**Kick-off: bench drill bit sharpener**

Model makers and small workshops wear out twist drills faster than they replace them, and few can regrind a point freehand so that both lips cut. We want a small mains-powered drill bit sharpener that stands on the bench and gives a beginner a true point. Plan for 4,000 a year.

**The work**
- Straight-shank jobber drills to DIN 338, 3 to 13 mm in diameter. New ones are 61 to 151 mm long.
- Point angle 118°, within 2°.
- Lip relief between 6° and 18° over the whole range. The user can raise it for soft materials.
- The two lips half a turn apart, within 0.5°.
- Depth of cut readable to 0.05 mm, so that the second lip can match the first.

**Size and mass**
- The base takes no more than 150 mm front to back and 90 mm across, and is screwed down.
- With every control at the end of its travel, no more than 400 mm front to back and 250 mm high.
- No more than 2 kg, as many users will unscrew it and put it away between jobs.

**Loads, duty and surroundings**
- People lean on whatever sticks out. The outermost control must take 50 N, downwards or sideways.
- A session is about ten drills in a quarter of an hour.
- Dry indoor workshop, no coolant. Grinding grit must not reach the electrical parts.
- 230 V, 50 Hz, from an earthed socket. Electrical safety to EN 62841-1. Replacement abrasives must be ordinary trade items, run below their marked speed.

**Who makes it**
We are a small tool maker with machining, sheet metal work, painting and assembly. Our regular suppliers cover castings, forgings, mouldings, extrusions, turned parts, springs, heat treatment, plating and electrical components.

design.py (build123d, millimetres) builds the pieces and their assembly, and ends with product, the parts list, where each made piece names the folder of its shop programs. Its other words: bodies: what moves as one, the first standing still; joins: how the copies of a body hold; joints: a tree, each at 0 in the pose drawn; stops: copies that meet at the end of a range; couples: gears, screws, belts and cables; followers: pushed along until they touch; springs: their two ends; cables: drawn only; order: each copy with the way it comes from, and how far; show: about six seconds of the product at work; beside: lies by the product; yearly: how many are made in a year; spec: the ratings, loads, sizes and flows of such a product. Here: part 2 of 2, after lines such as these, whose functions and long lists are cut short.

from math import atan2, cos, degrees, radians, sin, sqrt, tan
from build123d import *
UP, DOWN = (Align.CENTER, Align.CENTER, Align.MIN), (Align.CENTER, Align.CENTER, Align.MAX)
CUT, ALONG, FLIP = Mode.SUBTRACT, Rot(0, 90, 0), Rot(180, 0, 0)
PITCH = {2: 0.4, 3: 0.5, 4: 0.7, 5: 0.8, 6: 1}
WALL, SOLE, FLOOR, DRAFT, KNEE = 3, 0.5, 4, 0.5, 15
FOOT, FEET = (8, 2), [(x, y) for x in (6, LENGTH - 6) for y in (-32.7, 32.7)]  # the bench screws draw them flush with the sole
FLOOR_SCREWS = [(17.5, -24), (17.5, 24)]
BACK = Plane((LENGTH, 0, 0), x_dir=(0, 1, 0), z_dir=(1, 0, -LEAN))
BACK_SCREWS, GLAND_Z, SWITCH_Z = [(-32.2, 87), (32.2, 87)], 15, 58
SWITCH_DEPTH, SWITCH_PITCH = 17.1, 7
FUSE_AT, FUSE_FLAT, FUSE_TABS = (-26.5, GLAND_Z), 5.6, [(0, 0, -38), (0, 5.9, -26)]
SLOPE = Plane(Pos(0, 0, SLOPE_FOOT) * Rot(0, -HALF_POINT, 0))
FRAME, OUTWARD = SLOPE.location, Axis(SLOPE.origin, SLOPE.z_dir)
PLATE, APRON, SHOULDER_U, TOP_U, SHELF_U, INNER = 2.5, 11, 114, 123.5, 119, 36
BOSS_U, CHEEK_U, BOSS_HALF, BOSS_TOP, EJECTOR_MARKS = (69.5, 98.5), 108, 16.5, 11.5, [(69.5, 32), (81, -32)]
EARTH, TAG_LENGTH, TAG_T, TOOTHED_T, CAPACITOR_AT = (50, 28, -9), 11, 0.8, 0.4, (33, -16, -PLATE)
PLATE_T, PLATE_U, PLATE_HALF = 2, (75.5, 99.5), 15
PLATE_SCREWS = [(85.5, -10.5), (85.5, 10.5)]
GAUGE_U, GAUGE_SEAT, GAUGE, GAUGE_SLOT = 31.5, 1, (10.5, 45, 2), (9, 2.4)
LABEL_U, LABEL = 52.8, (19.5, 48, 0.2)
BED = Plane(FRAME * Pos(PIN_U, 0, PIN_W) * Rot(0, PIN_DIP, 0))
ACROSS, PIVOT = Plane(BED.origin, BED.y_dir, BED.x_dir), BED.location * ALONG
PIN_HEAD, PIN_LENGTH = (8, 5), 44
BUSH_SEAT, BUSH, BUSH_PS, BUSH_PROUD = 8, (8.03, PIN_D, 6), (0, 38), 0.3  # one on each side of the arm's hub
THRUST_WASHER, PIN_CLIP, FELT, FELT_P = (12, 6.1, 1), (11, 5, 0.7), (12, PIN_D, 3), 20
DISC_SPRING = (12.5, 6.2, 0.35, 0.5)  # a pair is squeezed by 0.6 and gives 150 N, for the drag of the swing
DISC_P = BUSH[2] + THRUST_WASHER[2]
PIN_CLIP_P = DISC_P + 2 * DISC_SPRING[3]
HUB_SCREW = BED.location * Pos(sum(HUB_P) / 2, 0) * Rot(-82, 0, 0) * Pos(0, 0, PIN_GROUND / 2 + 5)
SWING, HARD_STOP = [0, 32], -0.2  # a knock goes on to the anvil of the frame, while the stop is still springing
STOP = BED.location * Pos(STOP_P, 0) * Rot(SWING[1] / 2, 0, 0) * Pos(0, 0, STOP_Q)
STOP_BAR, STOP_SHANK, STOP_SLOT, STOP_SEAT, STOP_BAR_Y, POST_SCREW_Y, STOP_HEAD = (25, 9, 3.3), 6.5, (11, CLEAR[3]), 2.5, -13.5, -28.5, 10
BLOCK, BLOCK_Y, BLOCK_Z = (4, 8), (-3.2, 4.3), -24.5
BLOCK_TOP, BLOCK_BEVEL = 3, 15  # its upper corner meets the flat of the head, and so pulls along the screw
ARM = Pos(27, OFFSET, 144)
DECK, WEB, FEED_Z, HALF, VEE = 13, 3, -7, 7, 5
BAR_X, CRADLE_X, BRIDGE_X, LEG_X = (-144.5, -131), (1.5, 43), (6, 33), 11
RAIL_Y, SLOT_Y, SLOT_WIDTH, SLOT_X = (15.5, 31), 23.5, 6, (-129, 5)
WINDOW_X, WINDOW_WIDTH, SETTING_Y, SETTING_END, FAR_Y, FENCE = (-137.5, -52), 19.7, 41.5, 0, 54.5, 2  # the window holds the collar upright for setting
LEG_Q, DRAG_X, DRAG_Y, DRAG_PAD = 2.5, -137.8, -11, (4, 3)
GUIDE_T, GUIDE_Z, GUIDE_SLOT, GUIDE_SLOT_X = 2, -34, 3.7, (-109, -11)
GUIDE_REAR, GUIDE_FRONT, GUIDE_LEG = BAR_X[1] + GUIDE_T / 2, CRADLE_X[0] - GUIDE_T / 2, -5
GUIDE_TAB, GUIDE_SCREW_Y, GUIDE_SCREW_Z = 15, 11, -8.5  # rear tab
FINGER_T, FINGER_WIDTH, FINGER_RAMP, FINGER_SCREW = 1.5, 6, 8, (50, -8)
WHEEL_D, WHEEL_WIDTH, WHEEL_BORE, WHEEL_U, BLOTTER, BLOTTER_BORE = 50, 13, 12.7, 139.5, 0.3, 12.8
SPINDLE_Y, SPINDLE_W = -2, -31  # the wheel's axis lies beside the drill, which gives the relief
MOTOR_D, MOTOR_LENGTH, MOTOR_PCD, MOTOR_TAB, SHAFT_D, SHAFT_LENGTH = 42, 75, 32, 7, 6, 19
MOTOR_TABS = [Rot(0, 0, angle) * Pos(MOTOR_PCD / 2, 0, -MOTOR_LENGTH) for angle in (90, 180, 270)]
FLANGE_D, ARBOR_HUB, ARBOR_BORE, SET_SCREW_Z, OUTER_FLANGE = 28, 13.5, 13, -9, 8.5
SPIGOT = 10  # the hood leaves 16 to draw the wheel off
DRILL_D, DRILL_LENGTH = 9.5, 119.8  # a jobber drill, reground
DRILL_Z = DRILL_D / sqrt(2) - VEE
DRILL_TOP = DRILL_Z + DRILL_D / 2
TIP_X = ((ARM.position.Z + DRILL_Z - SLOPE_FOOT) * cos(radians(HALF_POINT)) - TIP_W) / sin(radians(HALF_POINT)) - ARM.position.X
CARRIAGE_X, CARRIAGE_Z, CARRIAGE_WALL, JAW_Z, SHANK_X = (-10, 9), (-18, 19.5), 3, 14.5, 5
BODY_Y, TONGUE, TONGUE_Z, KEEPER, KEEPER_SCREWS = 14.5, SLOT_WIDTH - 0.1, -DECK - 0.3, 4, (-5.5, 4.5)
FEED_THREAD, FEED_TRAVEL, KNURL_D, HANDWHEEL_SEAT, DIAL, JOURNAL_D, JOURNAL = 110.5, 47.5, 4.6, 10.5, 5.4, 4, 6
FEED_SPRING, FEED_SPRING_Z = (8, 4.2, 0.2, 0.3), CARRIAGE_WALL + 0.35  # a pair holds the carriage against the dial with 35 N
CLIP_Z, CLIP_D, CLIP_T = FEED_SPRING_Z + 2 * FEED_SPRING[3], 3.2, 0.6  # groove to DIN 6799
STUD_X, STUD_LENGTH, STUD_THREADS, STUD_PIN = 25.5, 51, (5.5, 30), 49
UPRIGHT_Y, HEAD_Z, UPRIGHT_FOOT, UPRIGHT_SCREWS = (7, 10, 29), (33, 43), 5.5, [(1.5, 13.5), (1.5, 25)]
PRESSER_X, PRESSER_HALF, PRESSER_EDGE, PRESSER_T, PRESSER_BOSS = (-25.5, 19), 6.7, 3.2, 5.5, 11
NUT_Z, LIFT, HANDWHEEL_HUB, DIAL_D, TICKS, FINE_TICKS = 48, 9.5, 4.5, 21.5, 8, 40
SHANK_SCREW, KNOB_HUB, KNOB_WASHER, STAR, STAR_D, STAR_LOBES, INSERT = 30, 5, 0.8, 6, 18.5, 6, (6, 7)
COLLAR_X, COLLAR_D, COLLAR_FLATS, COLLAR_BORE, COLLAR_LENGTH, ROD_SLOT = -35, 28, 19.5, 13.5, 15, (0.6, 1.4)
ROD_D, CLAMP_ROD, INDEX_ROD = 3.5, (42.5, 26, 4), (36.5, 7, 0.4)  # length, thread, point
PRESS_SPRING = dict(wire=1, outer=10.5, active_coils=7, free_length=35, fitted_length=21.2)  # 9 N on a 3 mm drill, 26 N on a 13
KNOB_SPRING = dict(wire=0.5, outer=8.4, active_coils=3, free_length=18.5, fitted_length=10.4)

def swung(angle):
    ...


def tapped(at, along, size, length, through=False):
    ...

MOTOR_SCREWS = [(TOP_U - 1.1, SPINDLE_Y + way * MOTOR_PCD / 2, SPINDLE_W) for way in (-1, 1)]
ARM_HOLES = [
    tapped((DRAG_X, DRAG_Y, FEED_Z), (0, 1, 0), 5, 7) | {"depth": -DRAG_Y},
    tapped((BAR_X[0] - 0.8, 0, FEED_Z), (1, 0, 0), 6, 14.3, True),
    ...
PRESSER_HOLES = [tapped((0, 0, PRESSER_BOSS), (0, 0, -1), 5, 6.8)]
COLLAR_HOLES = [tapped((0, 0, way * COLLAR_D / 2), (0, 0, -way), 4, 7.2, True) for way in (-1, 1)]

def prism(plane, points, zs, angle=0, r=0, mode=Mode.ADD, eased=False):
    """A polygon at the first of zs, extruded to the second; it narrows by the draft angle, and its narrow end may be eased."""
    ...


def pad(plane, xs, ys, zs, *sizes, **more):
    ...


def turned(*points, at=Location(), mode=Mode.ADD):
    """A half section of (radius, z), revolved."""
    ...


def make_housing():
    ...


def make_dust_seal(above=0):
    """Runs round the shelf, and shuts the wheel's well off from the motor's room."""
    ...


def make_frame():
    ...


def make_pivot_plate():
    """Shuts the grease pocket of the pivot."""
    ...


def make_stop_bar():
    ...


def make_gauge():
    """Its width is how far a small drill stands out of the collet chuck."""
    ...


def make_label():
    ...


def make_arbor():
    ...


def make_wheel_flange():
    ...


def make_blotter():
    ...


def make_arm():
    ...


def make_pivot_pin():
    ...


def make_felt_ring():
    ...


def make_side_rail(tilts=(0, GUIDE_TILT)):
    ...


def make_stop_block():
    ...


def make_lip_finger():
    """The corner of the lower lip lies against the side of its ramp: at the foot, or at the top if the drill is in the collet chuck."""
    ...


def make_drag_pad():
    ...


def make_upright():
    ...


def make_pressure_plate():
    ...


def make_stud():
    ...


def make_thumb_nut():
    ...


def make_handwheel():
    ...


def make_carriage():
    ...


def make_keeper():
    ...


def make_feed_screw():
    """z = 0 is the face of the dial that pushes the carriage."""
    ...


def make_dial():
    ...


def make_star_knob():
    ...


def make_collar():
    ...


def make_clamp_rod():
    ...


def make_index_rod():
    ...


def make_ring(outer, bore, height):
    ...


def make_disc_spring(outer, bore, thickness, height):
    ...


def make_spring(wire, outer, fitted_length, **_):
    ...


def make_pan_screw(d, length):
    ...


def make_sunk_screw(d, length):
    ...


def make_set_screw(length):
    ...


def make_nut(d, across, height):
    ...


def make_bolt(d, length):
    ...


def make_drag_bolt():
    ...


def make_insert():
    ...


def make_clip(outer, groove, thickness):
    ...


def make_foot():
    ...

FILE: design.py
def make_motor():
    with BuildPart() as part:
        Cylinder(MOTOR_D / 2, MOTOR_LENGTH, align=DOWN)
        fillet(part.edges().filter_by(GeomType.CIRCLE), 2)
        Cylinder(7.95, 3, align=UP)
        Hole(SHAFT_D / 2, MOTOR_LENGTH - 5)
        with GridLocations(0, MOTOR_PCD, 1, 2):
            Hole(2, 8)
        with Locations(*MOTOR_TABS):
            Box(0.8, 4.8, MOTOR_TAB, align=DOWN)
        with Locations((0, 0, -16), (0, 0, 12 - MOTOR_LENGTH)), PolarLocations(MOTOR_D / 2, 8):
            Box(6, 5, 10, mode=CUT)
    return part.part

def make_motor_shaft():
    with BuildPart() as part:
        with Locations((0, 0, SHAFT_LENGTH)):
            Cylinder(SHAFT_D / 2 - 0.005, SHAFT_LENGTH + MOTOR_LENGTH - 5.1, align=DOWN)
        pad(Plane.XY, (SHAFT_D / 2 - 0.5, 5), (-3, 3), (6, SHAFT_LENGTH), mode=CUT)
    return part.part


def make_switch():
    with BuildPart() as part:
        Box(21, 15, 2, align=UP)
        Box(19, 12.7, 11, align=DOWN)
        prism(Plane.XZ, [(-8.3, 2), (8.3, 2), (8.3, 5.1), (-8.3, 3)], (-5, 5))
        with GridLocations(SWITCH_PITCH, 0, 2, 1):
            Box(0.8, 4.8, SWITCH_DEPTH, align=DOWN)
    return part.part


def make_fuse_holder():
    with BuildPart() as part:
        turned((0, 3), (7.5, 3), (7.5, 0), (6.25, 0), (6.25, -WALL - 0.1), (6.8, -WALL - 0.1), (6.25, -8), (6.25, -14), (5, -14), (5, -30), (0, -30))
        pad(Plane.XY, (-4, 4), (-0.6, 0.6), (1.5, 3), mode=CUT)
        pad(Plane.XY, (FUSE_FLAT, 8), (-8, 8), (0, -14), mode=CUT)
        with Locations(*FUSE_TABS):
            Box(2.8, 0.5, 13, align=UP)
    return part.part


def make_gland():
    with BuildPart() as part:
        add(make_nut(0, 15, 3.5))
        turned((0, -8), (6, -8), (6, 5.5), (8.35, 5.5), (8.35, 16), (6, 22), (0, 22))
        Hole(2.8)
    return part.part


def make_capacitor():
    with BuildPart() as part:
        Box(12, 18, 6, align=UP)
    return part.part


def make_earth_tag():
    with BuildPart() as part:
        add(make_ring(6.5, 3.2, TAG_T))
        pad(Plane.XY, (-TAG_LENGTH, -2.5), (-1.5, 1.5), (0, TAG_T))
    return part.part


def make_collet_chuck():
    """Holds a drill of 3 to 5 mm, and is then set, clamped and indexed like one of 12."""
    with BuildPart() as part:
        turned((2.75, 0), (6, 0), (6, 100), (5, 100), (5, 102), (5.9, 102), (5.9, 111), (4.5, 113), (1.5, 113), (1.5, 100), (2.75, 100))
        with Locations((0, 0, 113)), PolarLocations(5.5, 6):
            Box(2.5, 2, 7, mode=CUT)
    return part.part


def make_dressing_stone():
    """Held to the rim, it takes out the grooves that drills wear."""
    with BuildPart() as part:
        Box(100, 10, 10, align=UP)
    return part.part


def make_drill(d, length, fluted):
    """The tip is at the origin; each flank is what the wheel leaves at the start, the middle and the end of the swing."""
    with BuildPart() as part:
        Cylinder(d / 2, length, align=DOWN)
        for angle in (SWING[0], sum(SWING) / 2, SWING[1]):
            with PolarLocations(0, 2), Locations((swung(angle) * WORK).inverse() * ARBOR):
                Cylinder(WHEEL_D / 2, WHEEL_D, mode=CUT)
        with BuildSketch() as flutes, PolarLocations(d / 2, 2, 76):
            Circle(0.42 * d)
        for flute in flutes.faces():
            add(Solid.extrude_linear_with_rotation(flute, (0, 0, 0), (0, 0, -fluted), 60 * fluted / d), mode=CUT)
    return part.part


def stacked(place, spring):
    """The places of two disc springs, rim to rim."""
    return [place, place * Pos(0, 0, 2 * spring[3]) * FLIP]


def lying(d, tip, shank):
    return Pos(*tip, d / 2) * Rot(0, 0, degrees(atan2(tip[1] - shank[1], tip[0] - shank[0]))) * Rot(0, 90, 0)


# Places
REAR, CAPACITOR = BACK.location, FRAME * Pos(CAPACITOR_AT) * FLIP
MOTOR = FRAME * Pos(SHELF_U, SPINDLE_Y, SPINDLE_W) * ALONG
ARBOR = MOTOR * Pos(0, 0, WHEEL_U - BLOTTER - SHELF_U)
WHEEL_FLANGE = ARBOR * Pos(0, 0, WHEEL_WIDTH + 2 * BLOTTER)
STOP_BLOCK = ARM * Pos(GUIDE_LEG + GUIDE_T / 2, 0, BLOCK_Z)
CATCH_Y = (STOP.inverse() * STOP_BLOCK * Pos(BLOCK[0], BLOCK_Y[1], BLOCK_TOP)).position.Y
STOP_SCREW, LOCK_NUT = (STOP * Pos(0, y) * Rot(-90, 0, 0) for y in (CATCH_Y, STOP_BAR_Y))
WORK = ARM * Pos(TIP_X, 0, DRILL_Z) * ALONG
CARRIAGE = ARM * Pos(TIP_X - DRILL_LENGTH, 0, 0)
FEED = CARRIAGE * Pos(CARRIAGE_X[0], 0, FEED_Z) * ALONG
KNOB = CARRIAGE * Pos(SHANK_X, 0, DRILL_TOP + SHANK_SCREW)
PRESSER = ARM * Pos(STUD_X, 0, DRILL_TOP)
STUD = PRESSER * Pos(0, 0, PRESSER_BOSS - STUD_THREADS[0])
CLAMP = ARM * Pos(COLLAR_X, 0, DRILL_TOP)
COLLAR = CLAMP * Pos(0, 0, COLLAR_BORE / 2 - DRILL_D)
KNOB_SEAT = KNOB * Pos(0, 0, -KNOB_HUB - KNOB_WASHER)
TAG = FRAME * Pos(EARTH) * FLIP * Pos(0, 0, TOOTHED_T)

if __name__ == "__main__":
    m3x6, m3x8, m3x10, sunk_m3 = make_pan_screw(3, 6), make_pan_screw(3, 8), make_pan_screw(3, 10), make_sunk_screw(3, 10)
    assembly = Compound(children=[
        Location() * make_housing(),  # Housing-1
        Location() * make_frame(),  # Frame-1
        Location() * make_dust_seal(),  # Dust seal-1
        *[Pos(*p, FOOT[1]) * make_foot() for p in FEET],  # Foot
        *[Pos(*p, SOLE) * FLIP * make_sunk_screw(4, 12) for p in FLOOR_SCREWS],  # Floor screw
        *[REAR * Pos(p) * m3x10 for p in BACK_SCREWS],  # Back screw
        REAR * Pos(0, SWITCH_Z) * make_switch(),  # Switch-1
        REAR * Pos(FUSE_AT) * make_fuse_holder(),  # Fuse holder-1
        REAR * Pos(0, GLAND_Z) * make_gland(),  # Gland-1
        REAR * Pos(0, GLAND_Z, -WALL) * FLIP * make_nut(12, 18, 6),  # Gland nut-1
        CAPACITOR * make_capacitor(),  # Capacitor-1
        *[TAG * Pos(0, 0, z) * make_ring(6, 3.2, TOOTHED_T) for z in (-TOOTHED_T, TAG_T)],  # Toothed washer
        TAG * make_earth_tag(),  # Earth tag-1
        TAG * Pos(0, 0, TAG_T + TOOTHED_T) * m3x6,  # Earth screw-1
        MOTOR * make_motor(),  # Motor-1
        MOTOR * make_motor_shaft(),  # Motor shaft-1
        *[FRAME * Pos(p) * ALONG * make_sunk_screw(4, 10) for p in MOTOR_SCREWS],  # Motor screw
        ARBOR * make_arbor(),  # Arbor-1
        ARBOR * Pos(SHAFT_D / 2 + 7.5, 0, SET_SCREW_Z) * ALONG * make_set_screw(8),  # Set screw-1
        *[ARBOR * Pos(0, 0, z) * make_blotter() for z in (0, BLOTTER + WHEEL_WIDTH)],  # Blotter
        ARBOR * Pos(0, 0, BLOTTER) * make_ring(WHEEL_D, WHEEL_BORE, WHEEL_WIDTH),  # Grinding wheel-1
        WHEEL_FLANGE * make_wheel_flange(),  # Wheel flange-1
        WHEEL_FLANGE * Pos(0, 0, OUTER_FLANGE) * make_sunk_screw(5, 20),  # Wheel screw-1
        FRAME * Pos(LABEL_U, 0) * make_label(),  # Label-1
        FRAME * Pos(GAUGE_U, 0, GAUGE_SEAT) * make_gauge(),  # Gauge-1
        FRAME * Pos(GAUGE_U, 0, GAUGE_SEAT + GAUGE[2]) * make_pan_screw(2, 5),  # Gauge screw-1

        FRAME * Pos(0, 0, BOSS_TOP) * make_pivot_plate(),  # Pivot plate-1
        *[FRAME * Pos(u, y, BOSS_TOP + PLATE_T) * m3x8 for u, y in PLATE_SCREWS],  # Plate screw
        STOP * Pos(0, STOP_BAR_Y) * make_stop_bar(),  # Stop bar-1
        STOP * Pos(0, POST_SCREW_Y, STOP_SEAT) * m3x8,  # Post screw-1
        STOP_SCREW * make_pan_screw(4, 30),  # Stop screw-1
        LOCK_NUT * make_nut(4, 7, 2.2),  # Lock nut-1
        *[PIVOT * Pos(0, 0, p) * make_ring(*BUSH) for p in BUSH_PS],  # Pivot bush
        PIVOT * make_pivot_pin(),  # Pivot pin-1
        PIVOT * Pos(0, 0, BUSH[2]) * make_ring(*THRUST_WASHER),  # Thrust washer-1
        *[place * make_disc_spring(*DISC_SPRING) for place in stacked(PIVOT * Pos(0, 0, DISC_P), DISC_SPRING)],  # Disc spring
        PIVOT * Pos(0, 0, PIN_CLIP_P) * Rot(0, 0, 180) * make_clip(*PIN_CLIP),  # Pivot clip-1
        PIVOT * Pos(0, 0, FELT_P) * FLIP * make_felt_ring(),  # Felt ring-1
        HUB_SCREW * make_set_screw(5),  # Hub screw-1
        ARM * make_arm(),  # Arm-1
        ARM * make_side_rail(),  # Side rail-1
        ARM * Pos(BAR_X[1] + GUIDE_T, GUIDE_SCREW_Y, FEED_Z) * ALONG * m3x6,  # Tab screw-1
        ARM * Pos(CRADLE_X[0] - GUIDE_T, 0, GUIDE_SCREW_Z) * ALONG * FLIP * m3x8,  # Rail screw-1
        STOP_BLOCK * make_stop_block(),  # Stop block-1
        ARM * Pos(GUIDE_LEG - GUIDE_T / 2, 0, BLOCK_Z) * ALONG * FLIP * m3x6,  # Block screw-1
        ARM * Pos(0, 0, FINGER_SCREW[1]) * make_lip_finger(),  # Lip finger-1
        ARM * Pos(SETTING_END + FINGER_T, *FINGER_SCREW) * ALONG * m3x6,  # Finger screw-1
        ARM * Pos(DRAG_X, -3, FEED_Z) * Rot(90, 0, 0) * make_drag_pad(),  # Drag pad-1
        ARM * Pos(DRAG_X, DRAG_Y - 1, FEED_Z) * Rot(90, 0, 30) * make_drag_bolt(),  # Drag bolt-1
        ARM * Pos(STUD_X, 0) * make_upright(),  # Upright-1
        *[ARM * Pos(STUD_X + x, y, -WEB) * FLIP * m3x8 for x, y in UPRIGHT_SCREWS],  # Upright screw
        PRESSER * make_pressure_plate(),  # Pressure plate-1
        PRESSER * Pos(0, 0, PRESSER_T) * make_spring(**PRESS_SPRING),  # Pressure spring-1
        STUD * make_stud(),  # Stud-1
        STUD * Pos(-3, 0, STUD_PIN) * ALONG * make_ring(1.5, 0, 6),  # Cross pin-1
        ARM * Pos(STUD_X, 0, NUT_Z) * make_thumb_nut(),  # Thumb nut-1
        ARM * Pos(STUD_X, 0, NUT_Z) * FLIP * make_insert(),  # Nut insert-1
        CARRIAGE * make_carriage(),  # Carriage-1
        CARRIAGE * Pos(0, SLOT_Y, TONGUE_Z) * make_keeper(),  # Keeper-1
        *[CARRIAGE * Pos(x, SLOT_Y, TONGUE_Z - KEEPER) * FLIP * sunk_m3 for x in KEEPER_SCREWS],  # Keeper screw
        FEED * make_feed_screw(),  # Feed screw-1
        FEED * FLIP * make_dial(),  # Dial-1
        FEED * FLIP * Pos(0, 0, DIAL + FEED_THREAD) * make_handwheel(),  # Handwheel-1
        *[place * make_disc_spring(*FEED_SPRING) for place in stacked(FEED * Pos(0, 0, FEED_SPRING_Z), FEED_SPRING)],  # Feed spring
        FEED * Pos(0, 0, CLIP_Z) * make_clip(7, CLIP_D, CLIP_T),  # Feed clip-1
        KNOB * make_bolt(3, SHANK_SCREW),  # Shank screw-1
        KNOB * make_star_knob(),  # Star knob-1
        *[KNOB_SEAT * Pos(0, 0, z) * make_ring(9, 3.2, KNOB_WASHER) for z in (0, -KNOB_SPRING["fitted_length"] - KNOB_WASHER)],  # Knob washer
        KNOB_SEAT * FLIP * make_spring(**KNOB_SPRING),  # Knob spring-1
        COLLAR * make_collar(),  # Collar-1
        CLAMP * make_clamp_rod(),  # Clamp rod-1
        COLLAR * FLIP * Pos(0, 0, COLLAR_D / 2 - INDEX_ROD[1]) * make_index_rod(),  # Index rod-1
        WORK * make_drill(DRILL_D, DRILL_LENGTH, 80),  # Large drill-1
        lying(8.5, (-106, 0), (-39, 99)) * make_drill(8.5, 117, 75),  # Medium drill-1
        lying(6.5, (-49, -37), (-45, 65)) * make_drill(6.5, 101, 57),  # Small drill-1
        Pos(25, 55, 6) * ALONG * make_collet_chuck(),  # Collet chuck-1
        Pos(88, 72) * make_dressing_stone(),  # Dressing stone-1
    ])


def at(place, *point):
    return [round(v, 3) for v in (place * Pos(*point or (0, 0, 0))).position]


def copies(name, count=2):
    return [f"{name}-{n + 1}" for n in range(count)]


def made(name, material, finish, **more):
    return {name: dict(folder=name.lower().replace(" ", "_"), material=material, finish=finish, **more)}


def bought(name, what, finish="zinc steel", **more):
    return {name: dict(bought=what, finish=finish, **more)}


def male(d, z0, z1):
    return {"male": True, "d": d, "pitch": PITCH[d], "from": [0, 0, z0], "to": [0, 0, z1]}


def female(holes):
    return [{"male": False, "d": h["tap"], "pitch": PITCH[h["tap"]], "from": h["at"], "to": list(Vector(h["at"]) + Vector(h["along"]) * h["thread"])}
            for h in holes if "tap" in h]


def joint(name, kind, on, place, span=None, **more):
    return dict(name=name, type=kind, on=on, moves=name, at=at(place), axis=list(Plane(place).z_dir), **({"range": span} if span else {}), **more)


def put(names, way, travel):
    return {"put": [names] if isinstance(names, str) else names, "from": list(way), "travel": travel}


def wire(d, colour, *points):
    return {"d": d, "finish": f"{colour} rubber", "through": [["frame", list(p), list(way)] for p, way in points]}


X, Y, Z, U, W, P, Q = Vector(1, 0, 0), Vector(0, 1, 0), Vector(0, 0, 1), SLOPE.x_dir, SLOPE.z_dir, BED.x_dir, BED.z_dir
# A magnet motor can't race: idling on 253 V it drives the rim at 23 m/s. It turns anticlockwise at the shaft, which tightens the wheel screw
MOTOR_NAME = "permanent-magnet motor 230 V 85 W, 8000 rpm at no load, with rectifier, fan and thermal fuse"
GREEN, YELLOW = "#727d3e", "#dfc31f"
ALLOY, BAR, SHEET, WIRE = "aluminium A380", "free-cutting steel 11SMnPb30", "steel DC01", "cold-heading steel C10C"
TEMPERED = "alloy steel 42CrMo4"  # wire as sold, quenched and tempered to a yield of 900 MPa
CORD_END, TAG_END = at(REAR, 0, GLAND_Z, -14), at(TAG, -TAG_LENGTH, 0, TAG_T / 2)
SWITCH_TABS = [at(REAR, way * SWITCH_PITCH / 2, SWITCH_Z, -SWITCH_DEPTH) for way in (1, -1)]
FUSE_IN, FUSE_OUT = [at(REAR * Pos(FUSE_AT), *tab) for tab in FUSE_TABS]
NEUTRAL_TAB, CASE_TAB, LIVE_TAB = [at(MOTOR * place, 0, 0, -MOTOR_TAB) for place in MOTOR_TABS]
NUT_TURNS, INTO_CARRIAGE = (NUT_Z - HEAD_Z[1] + LIFT) / PITCH[5], [[0, 0, -18], [0, -50, 0]]

product = {
    "name": "Twist drill sharpener",
    "yearly": 4000,
    "pieces": {
        **made("Housing", "PA6-GF30 V0", f"{GREEN} plastic"),
        **made("Frame", ALLOY, f"{YELLOW} paint"),
        **made("Arm", ALLOY, f"{GREEN} paint", threads=female(ARM_HOLES)),  # the milled faces stay bright
        **made("Upright", ALLOY, f"{GREEN} paint"),
        **made("Carriage", ALLOY, f"{YELLOW} paint"),
        **made("Pressure plate", "zinc", "nickel", threads=female(PRESSER_HOLES)),
        **made("Keeper", "acetal (POM)", f"{YELLOW} plastic"),
        **made("Handwheel", "ABS", f"{YELLOW} plastic"),
        **made("Thumb nut", "ABS", f"{YELLOW} plastic"),
        **made("Star knob", "ABS", f"{GREEN} plastic"),
        **made("Dial", "acetal (POM)", f"{GREEN} plastic"),
        **made("Arbor", BAR, "blackened steel"),
        **made("Wheel flange", BAR, "zinc steel"),
        **made("Pivot pin", "steel C45", "steel"),
        **made("Feed screw", TEMPERED, "zinc steel", threads=[male(6, -DIAL - FEED_THREAD, -DIAL)]),
        **made("Stud", WIRE, "zinc steel", threads=[male(5, 0, STUD_THREADS[0]), male(5, STUD_LENGTH - STUD_THREADS[1], STUD_LENGTH)]),
        **made("Stop bar", ALLOY, "aluminium"),
        **made("Stop block", BAR, "blackened steel"),
        **made("Collar", BAR, "chrome", threads=female(COLLAR_HOLES)),
        **made("Clamp rod", TEMPERED, "blackened steel", threads=[male(4, 0, CLAMP_ROD[1])]),
        **made("Index rod", TEMPERED, "blackened steel", threads=[male(4, 0, INDEX_ROD[1])]),
        **made("Side rail", "structural steel S355", "chrome"),
        **made("Pivot plate", SHEET, "blackened steel"),
        **made("Gauge", SHEET, "zinc steel"),
        **made("Lip finger", "stainless steel 304", "stainless steel"),
        **made("Pressure spring", "stainless steel 304", "stainless steel"),
        **made("Knob spring", "stainless steel 304", "stainless steel"),
        **made("Drag pad", "acetal (POM)", "white plastic"),
        **made("Blotter", "card", "card"),
        **made("Felt ring", "felt", "felt"),
        **made("Label", "PET", "black plastic"),
        **bought("Motor", MOTOR_NAME, material="steel", grams=430, threads=female([tapped((0, way * MOTOR_PCD / 2, 0), -Z, 4, 8) for way in (-1, 1)])),
        **bought("Motor shaft", MOTOR_NAME, "steel", material="steel", grams=20),
        **bought("Grinding wheel", "corundum grinding wheel 50 x 13 x 12.7, 35 m/s", "#d0683a paint", material="ceramic", grams=52),
        **bought("Switch", "SWITCH rocker", "black plastic"),
        **bought("Fuse holder", "snap-in fuse holder 5 x 20 for a D hole, with fuse T 1 A 250 V", "black plastic", material="PBT-GF30 V0", grams=5),
        **bought("Gland", "GLAND M12", "black plastic"),
        **bought("Gland nut", "ISO4035 M12x1.5"),
        **bought("Capacitor", "suppression capacitor X2 0.1 uF 275 V", "grey plastic", material="PBT-GF30 V0", grams=2),
        **bought("Earth tag", "tinned ring terminal M3", "tin", material="brass C260", grams=0.35),
        **bought("Toothed washer", "toothed lock washer DIN 6798 M3", material="steel", grams=0.06),
        **bought("Earth screw", "ISO7045 M3x6"),
        **bought("Dust seal", "self-adhesive silicone foam tape 4 x 2", "black rubber", material="foam", grams=0.4),
        **bought("Foot", "FOOT 8x2", "black rubber"),
        **bought("Pivot bush", "oil-filled sintered bronze bush 6 x 8 x 6", "bronze", material="sintered bronze", grams=0.9),
        **bought("Floor screw", "ISO10642 M4x12"),
        **bought("Back screw", "ISO7045 M3x10"),
        **bought("Motor screw", "ISO10642 M4x10"),  # with a locking patch
        **bought("Set screw", "ISO4026 M4x8", "blackened steel"),  # with a locking patch
        **bought("Hub screw", "ISO4026 M4x5", "blackened steel"),
        **bought("Wheel screw", "ISO10642 M5x20"),
        **bought("Post screw", "ISO7045 M3x8"),
        **bought("Stop screw", "pan head screw with collar DIN 967 M4x30", "blackened steel", material="steel", grams=3.5, threads=[male(4, -30, 0)]),
        **bought("Gauge screw", "ISO7045 M2x5", "brass"),
        **bought("Plate screw", "ISO7045 M3x8", "brass"),
        **bought("Block screw", "ISO7045 M3x6", "brass"),
        **bought("Rail screw", "ISO7045 M3x8", "brass"),
        **bought("Tab screw", "ISO7045 M3x6", "brass"),
        **bought("Finger screw", "ISO7045 M3x6"),
        **bought("Upright screw", "ISO7045 M3x8"),
        **bought("Keeper screw", "ISO10642 M3x10"),
        **bought("Disc spring", "disc spring DIN 2093 12.5 x 6.2 x 0.35, free height 0.8", "blackened steel", material="spring steel", grams=0.25),
        **bought("Feed spring", "disc spring DIN 2093 8 x 4.2 x 0.2, free height 0.45", "blackened steel", material="spring steel", grams=0.06),
        **bought("Lock nut", "ISO4035 M4"),
        **bought("Thrust washer", "shim washer DIN 988 6 x 12 x 1", "steel", material="steel", grams=0.65),
        **bought("Pivot clip", "DIN6799 5", "blackened steel"),
        **bought("Drag bolt", "ISO4017 M5x6"),  # slotted, with a locking patch
        **bought("Cross pin", "slotted spring pin ISO 8752 1.5 x 6", "steel", material="spring steel", grams=0.06),
        **bought("Nut insert", "INSERT M5x7", "brass"),
        **bought("Feed clip", "DIN6799 3.2", "blackened steel"),
        **bought("Shank screw", f"ISO4017 M3x{SHANK_SCREW}", "brass"),
        **bought("Knob washer", "large washer ISO 7093 M3", material="steel", grams=0.4),
        **bought("Collet chuck", "ER8 mini collet chuck, shank 12 x 100, with collets of 3 to 5", "steel", material="steel", grams=75),
        **bought("Dressing stone", "silicon carbide dressing stick 100 x 10 x 10", "dark grey paint", material="ceramic", grams=22),
        **bought("Large drill", "twist drill DIN 338 9.5", "blackened steel", material="steel", grams=45),
        **bought("Medium drill", "twist drill DIN 338 8.5", "blackened steel", material="steel", grams=35, prop=True),
        **bought("Small drill", "twist drill DIN 338 6.5", "blackened steel", material="steel", grams=18, prop=True),
    },
    "bodies": {
        "frame": ["Housing-1", "Frame-1"],
        "spindle": ["Motor shaft-1", "Arbor-1", "Set screw-1", *copies("Blotter"), "Grinding wheel-1", "Wheel flange-1", "Wheel screw-1"],
        "swing": ["Arm-1", "Pivot pin-1", "Hub screw-1", "Thrust washer-1", *copies("Disc spring"), "Pivot clip-1",
                  "Side rail-1", "Rail screw-1", "Tab screw-1", "Stop block-1", "Block screw-1",
                  "Lip finger-1", "Finger screw-1", "Drag pad-1", "Drag bolt-1", "Upright-1", *copies("Upright screw"), "Pressure spring-1"],
        "carriage": ["Carriage-1", "Keeper-1", *copies("Keeper screw"), "Knob washer-2", "Knob spring-1", "Large drill-1", "Collar-1", "Index rod-1", "Clamp rod-1"],
        "feed": ["Feed screw-1", "Dial-1", "Handwheel-1", *copies("Feed spring"), "Feed clip-1"],
        "shank clamp": ["Shank screw-1", "Star knob-1", "Knob washer-1"],
        "presser": ["Pressure plate-1", "Stud-1", "Cross pin-1"],
        "lift": ["Thumb nut-1", "Nut insert-1"],
        "stop": ["Stop screw-1"],
        "stop lock": ["Lock nut-1"],
    },
    "joins": [
        ["Switch-1", "Housing-1", "snap"], ["Capacitor-1", "Frame-1", "glue"], ["Label-1", "Frame-1", "glue"], ["Fuse holder-1", "Housing-1", "snap"],
        *[[foot, "Housing-1", "glue"] for foot in copies("Foot", 4)], ["Dust seal-1", "Frame-1", "glue"], ["Felt ring-1", "Frame-1", "glue"],
        ["Pivot pin-1", "Arm-1", "glue"],  # retaining compound, run in at the hub screw's hole, fills the play
        *[[bush, "Frame-1", "press"] for bush in copies("Pivot bush")], ["Cross pin-1", "Stud-1", "press"], ["Thumb nut-1", "Nut insert-1", "overmould"],
        ["Handwheel-1", "Feed screw-1", "overmould"], ["Dial-1", "Feed screw-1", "press"], ["Star knob-1", "Shank screw-1", "overmould"],
        *[[blotter, "Grinding wheel-1", "glue"] for blotter in copies("Blotter")],
        ["Stud-1", "Pressure plate-1", "glue"], ["Index rod-1", "Collar-1", "glue"],  # thread-locking compound
    ],
    "joints": [
        joint("spindle", "hinge", "frame", MOTOR),
        joint("swing", "hinge", "frame", PIVOT * Pos(0, 0, PIN_LENGTH / 2), SWING, holds_by=["Thrust washer-1", "Pivot bush-1"]),
        joint("carriage", "slide", "swing", CARRIAGE * Pos(0, SLOT_Y) * ALONG, [-FEED_TRAVEL, 0]),  # with shorter drills on to +36
        joint("feed", "hinge", "carriage", FEED, [-FEED_TRAVEL * 360 / PITCH[6], 0]),  # likewise 36 turns more
        joint("shank clamp", "screw", "carriage", KNOB, [0, 14 * 360], pitch=PITCH[3]),  # 16 turns further down on a 3 mm drill
        joint("presser", "slide", "swing", PRESSER, [0, LIFT]),  # down to -7.9 on a 3 mm drill
        joint("lift", "screw", "presser", ARM * Pos(STUD_X, 0, NUT_Z), [-NUT_TURNS * 360, 6.5 * 360], pitch=PITCH[5]),
        joint("stop", "screw", "frame", STOP_SCREW, [0, 12 * 360], pitch=PITCH[4], comes_out=True, after={"stop lock": 90}, holds_by=["Lock nut-1", "Stop bar-1"]),
        joint("stop lock", "screw", "stop", LOCK_NUT, [0, 90], pitch=PITCH[4]),
    ],
    "couples": [{"follows": "carriage", "drive": "feed", "ratio": PITCH[6] / 360, "between": ["Arm-1", "Feed screw-1"]}],
    "followers": [{"joint": "presser", "between": ["Thumb nut-1", "Upright-1"], "toward": -1}],
    "stops": [
        {"joint": "swing", "at": SWING[0], "between": ["Stop block-1", "Stop screw-1"]},
        {"joint": "swing", "at": SWING[1], "between": ["Arm-1", "Frame-1"]},
        {"joint": "carriage", "at": -FEED_TRAVEL, "between": ["Dial-1", "Side rail-1"]},
        {"joint": "carriage", "at": 0, "between": ["Large drill-1", "Grinding wheel-1"]},  # from here on the feed grinds
        {"joint": "lift", "at": 6.5 * 360, "between": ["Nut insert-1", "Cross pin-1"]},
        {"joint": "presser", "at": 0, "between": ["Pressure plate-1", "Large drill-1"]},
    ],
    "springs": [
        {"copy": "Pressure spring-1", "from": ["presser", at(PRESSER, 0, 0, PRESSER_T)], "to": ["swing", at(PRESSER, 0, 0, PRESSER_T + PRESS_SPRING["fitted_length"])]},
        {"copy": "Knob spring-1", "from": ["shank clamp", at(KNOB_SEAT)], "to": ["carriage", at(KNOB_SEAT, 0, 0, -KNOB_SPRING["fitted_length"])]},
    ],

    "cables": [
        wire(5.5, "black", ((227, -7, 2.8), (-1, 0.05, 0.1)), (at(REAR, 0, GLAND_Z, 24), -BACK.z_dir), (CORD_END, -BACK.z_dir)),  # three-core cord, which runs on to an earthed plug
        wire(2, "brown", (CORD_END, -X), ((71, -15, 15), -Y), (FUSE_IN, X)),  # live
        wire(2, "brown", (FUSE_OUT, -X), ((85, -8, 28), Y), ((92, 3.5, 46), Z), (SWITCH_TABS[0], X)),  # fused live
        # the three leads to the drive are over 175 long, so that it is wired in front of the housing; receptacles push onto the motor's tabs
        wire(2, "brown", (SWITCH_TABS[1], -X), ((92, 16, 28), -Z), ((56, 20, 14), -X), ((42, 6, 14), -Y), ((64, -8, 20), -Y), ((46, -24, 16), -X), (LIVE_TAB, U)),  # switched live
        wire(2, "blue", (CORD_END, -X), ((70, 24, 7), -X), ((36, 5, 7), -Y), ((52, -12, 7), X), ((66, 2, 9), Y), ((50, 13, 20), -X), (NEUTRAL_TAB, U)),  # neutral
        wire(2, "green", (CORD_END, -X), ((76, -6, 6), -X), ((48, -28, 7), -X), ((32, 0, 10), Y), ((62, 30, 11), X), ((56, 30, 26), -X), ((28, 28, 36), Z), (TAG_END, U)),  # earth, the longest
        wire(2, "green", (TAG_END, -U), ((22, 12, 36), -Y), (CASE_TAB, U)),  # earths the motor's case and spindle
        *[wire(1.2, "black", (at(CAPACITOR, 0, way * 7.5, 6), -W), (tab, U)) for way, tab in ((1, LIVE_TAB), (-1, NEUTRAL_TAB))],  # capacitor, sleeved
    ],
    "order": [  # handwheel, thumb nut and star knob are moulded in place, not put on
        {"put": ["Housing-1"]},
        put(copies("Foot", 4), -Z, 10), put("Gland-1", X, 45), {"put": ["Gland nut-1"], "path": [[-8, 0, 0], [0, 0, 160]]}, put(["Switch-1", "Fuse holder-1"], X, 65),
        {"group": "drive", "steps": [
            {"put": ["Frame-1"]}, {"put": copies("Pivot bush"), "path": [list(P * -10), list(Q * 30)]}, put("Felt ring-1", Q, 30), put("Dust seal-1", Z, 60),
            *[put(name, -W, 80) for name in ("Toothed washer-1", "Earth tag-1", "Toothed washer-2", "Earth screw-1", "Capacitor-1")],
            {"put": ["Motor-1", "Motor shaft-1"], "path": [list(U * -22), list(W * -90)]}, put(copies("Motor screw"), U, 40),
            put("Arbor-1", U, 40), put("Set screw-1", -W, 50), put(["Label-1", "Gauge-1"], W, 40), put("Gauge screw-1", W, 40)]},
        put("@drive", -X, 125), put(copies("Floor screw"), -Z, 20), put(copies("Back screw"), BACK.z_dir, 40),
        {"group": "wheel", "steps": [{"put": ["Grinding wheel-1"]}, put("Blotter-1", -U, 10), put("Blotter-2", U, 10)]},
        {"put": ["@wheel"], "path": [list(U * (SPIGOT + 4)), [0, 0, 50]]}, put("Wheel flange-1", U, 40), put("Wheel screw-1", U, 40),
        {"group": "work", "steps": [{"put": ["Collar-1"]}, put("Index rod-1", -Z, 15), put("Large drill-1", X, 60), put("Clamp rod-1", Z, 20)]},
        {"group": "knob", "steps": [{"put": ["Shank screw-1"]}, put("Star knob-1", Z, 20), put("Knob washer-1", -Z, 30), put("Knob spring-1", -Z, 30), put("Knob washer-2", -Z, 30)]},
        {"group": "presser", "steps": [{"put": ["Pressure plate-1"]}, put("Stud-1", Z, 15), put("Pressure spring-1", Z, 60)]},
        {"group": "nut", "steps": [{"put": ["Thumb nut-1"]}, put("Nut insert-1", -Z, 15)]},
        {"group": "clamp", "steps": [{"put": ["Upright-1"]}, put("@presser", -Z, 70), put("@nut", Z, 25), put("Cross pin-1", X, 25)]},
        {"group": "guide", "steps": [{"put": ["Side rail-1"]}, put("Stop block-1", X, 20), put("Block screw-1", -X, 20)]},
        {"group": "feed", "steps": [{"put": ["Feed screw-1"]}, put("Handwheel-1", -X, 20)]},
        {"group": "arm", "steps": [
            {"put": ["Arm-1"]}, put("Lip finger-1", X, 50), put("Finger screw-1", X, 50),
            put("Carriage-1", Z, 40), put("Keeper-1", -Z, 30), put(copies("Keeper screw"), -Z, 30),
            {"put": ["@work"], "path": [[0, 0, 5], [0, -60, 0]]},  # the user tilts it in last, with both clamps open
            put("@knob", Z, 50), put("@clamp", Z, 60), put(copies("Upright screw"), -Z, 60),
            put("@guide", -Z, 50), put("Tab screw-1", X, 20), put("Rail screw-1", -X, 20),
            put("Dial-1", -Y, 40), *[{"put": [name], "path": INTO_CARRIAGE} for name in copies("Feed spring")], put("@feed", -X, 90),
            {"put": ["Feed clip-1"], "path": INTO_CARRIAGE}, put("Drag pad-1", -Y, 40), put("Drag bolt-1", -Y, 40)]},
        {"group": "stop", "steps": [{"put": ["Stop screw-1"]}, *[put(name, -Plane(STOP).y_dir, 15) for name in ("Lock nut-1", "Stop bar-1")]]},
        *[put(name, Plane(STOP).z_dir, 40) for name in ("@stop", "Post screw-1")],
        *[put(name, Q, 30) for name in ("Thrust washer-1", *copies("Disc spring"))],
        put("@arm", Q, 90), {"put": ["Pivot pin-1"], "path": [list(P * -52), [0, -60, 0]]}, put("Hub screw-1", Plane(HUB_SCREW).z_dir, 60),
        {"put": ["Pivot clip-1"], "path": [list(Q * 12), [0, -70, 0]]}, put("Pivot plate-1", -U, 60),
        {"put": copies("Plate screw"), "path": [list(W * 9), list(U * -60)]},
        put(["Medium drill-1", "Small drill-1"], -Y, 200), put(["Collet chuck-1", "Dressing stone-1"], Y, 60),
    ],
    "show": [
        {"move": {"feed": -1440, "lift": -4500}, "seconds": 1},
        {"move": {"lift": 0, "spindle": 1080}, "seconds": 0.8, "steady": True},
        {"move": {"feed": 0, "spindle": 2520}, "seconds": 1, "steady": True},
        {"move": {"swing": SWING[1], "spindle": 3960}, "seconds": 1, "steady": True},
        {"move": {"swing": 0, "spindle": 5400}, "seconds": 1, "steady": True},
        {"move": {"swing": SWING[1], "spindle": 6840}, "seconds": 1, "steady": True},
        {"move": {"swing": 0, "spindle": 7920}, "seconds": 0.7, "steady": True},
    ],
    "beside": ["Medium drill-1", "Small drill-1", "Collet chuck-1", "Dressing stone-1"],
    "spec": {"volts": 230, "watts": 85, "grams": 1500,
             "loads": [{"joint": "spindle", "newton_metres": 0.07}, {"on": "Handwheel-1", "newtons": 50, "way": [0, 0, -1]}],
             "work": [{"drive": "feed", "by": "finger", "out": "carriage", "travel": FEED_TRAVEL, "newtons": 30}]},
}
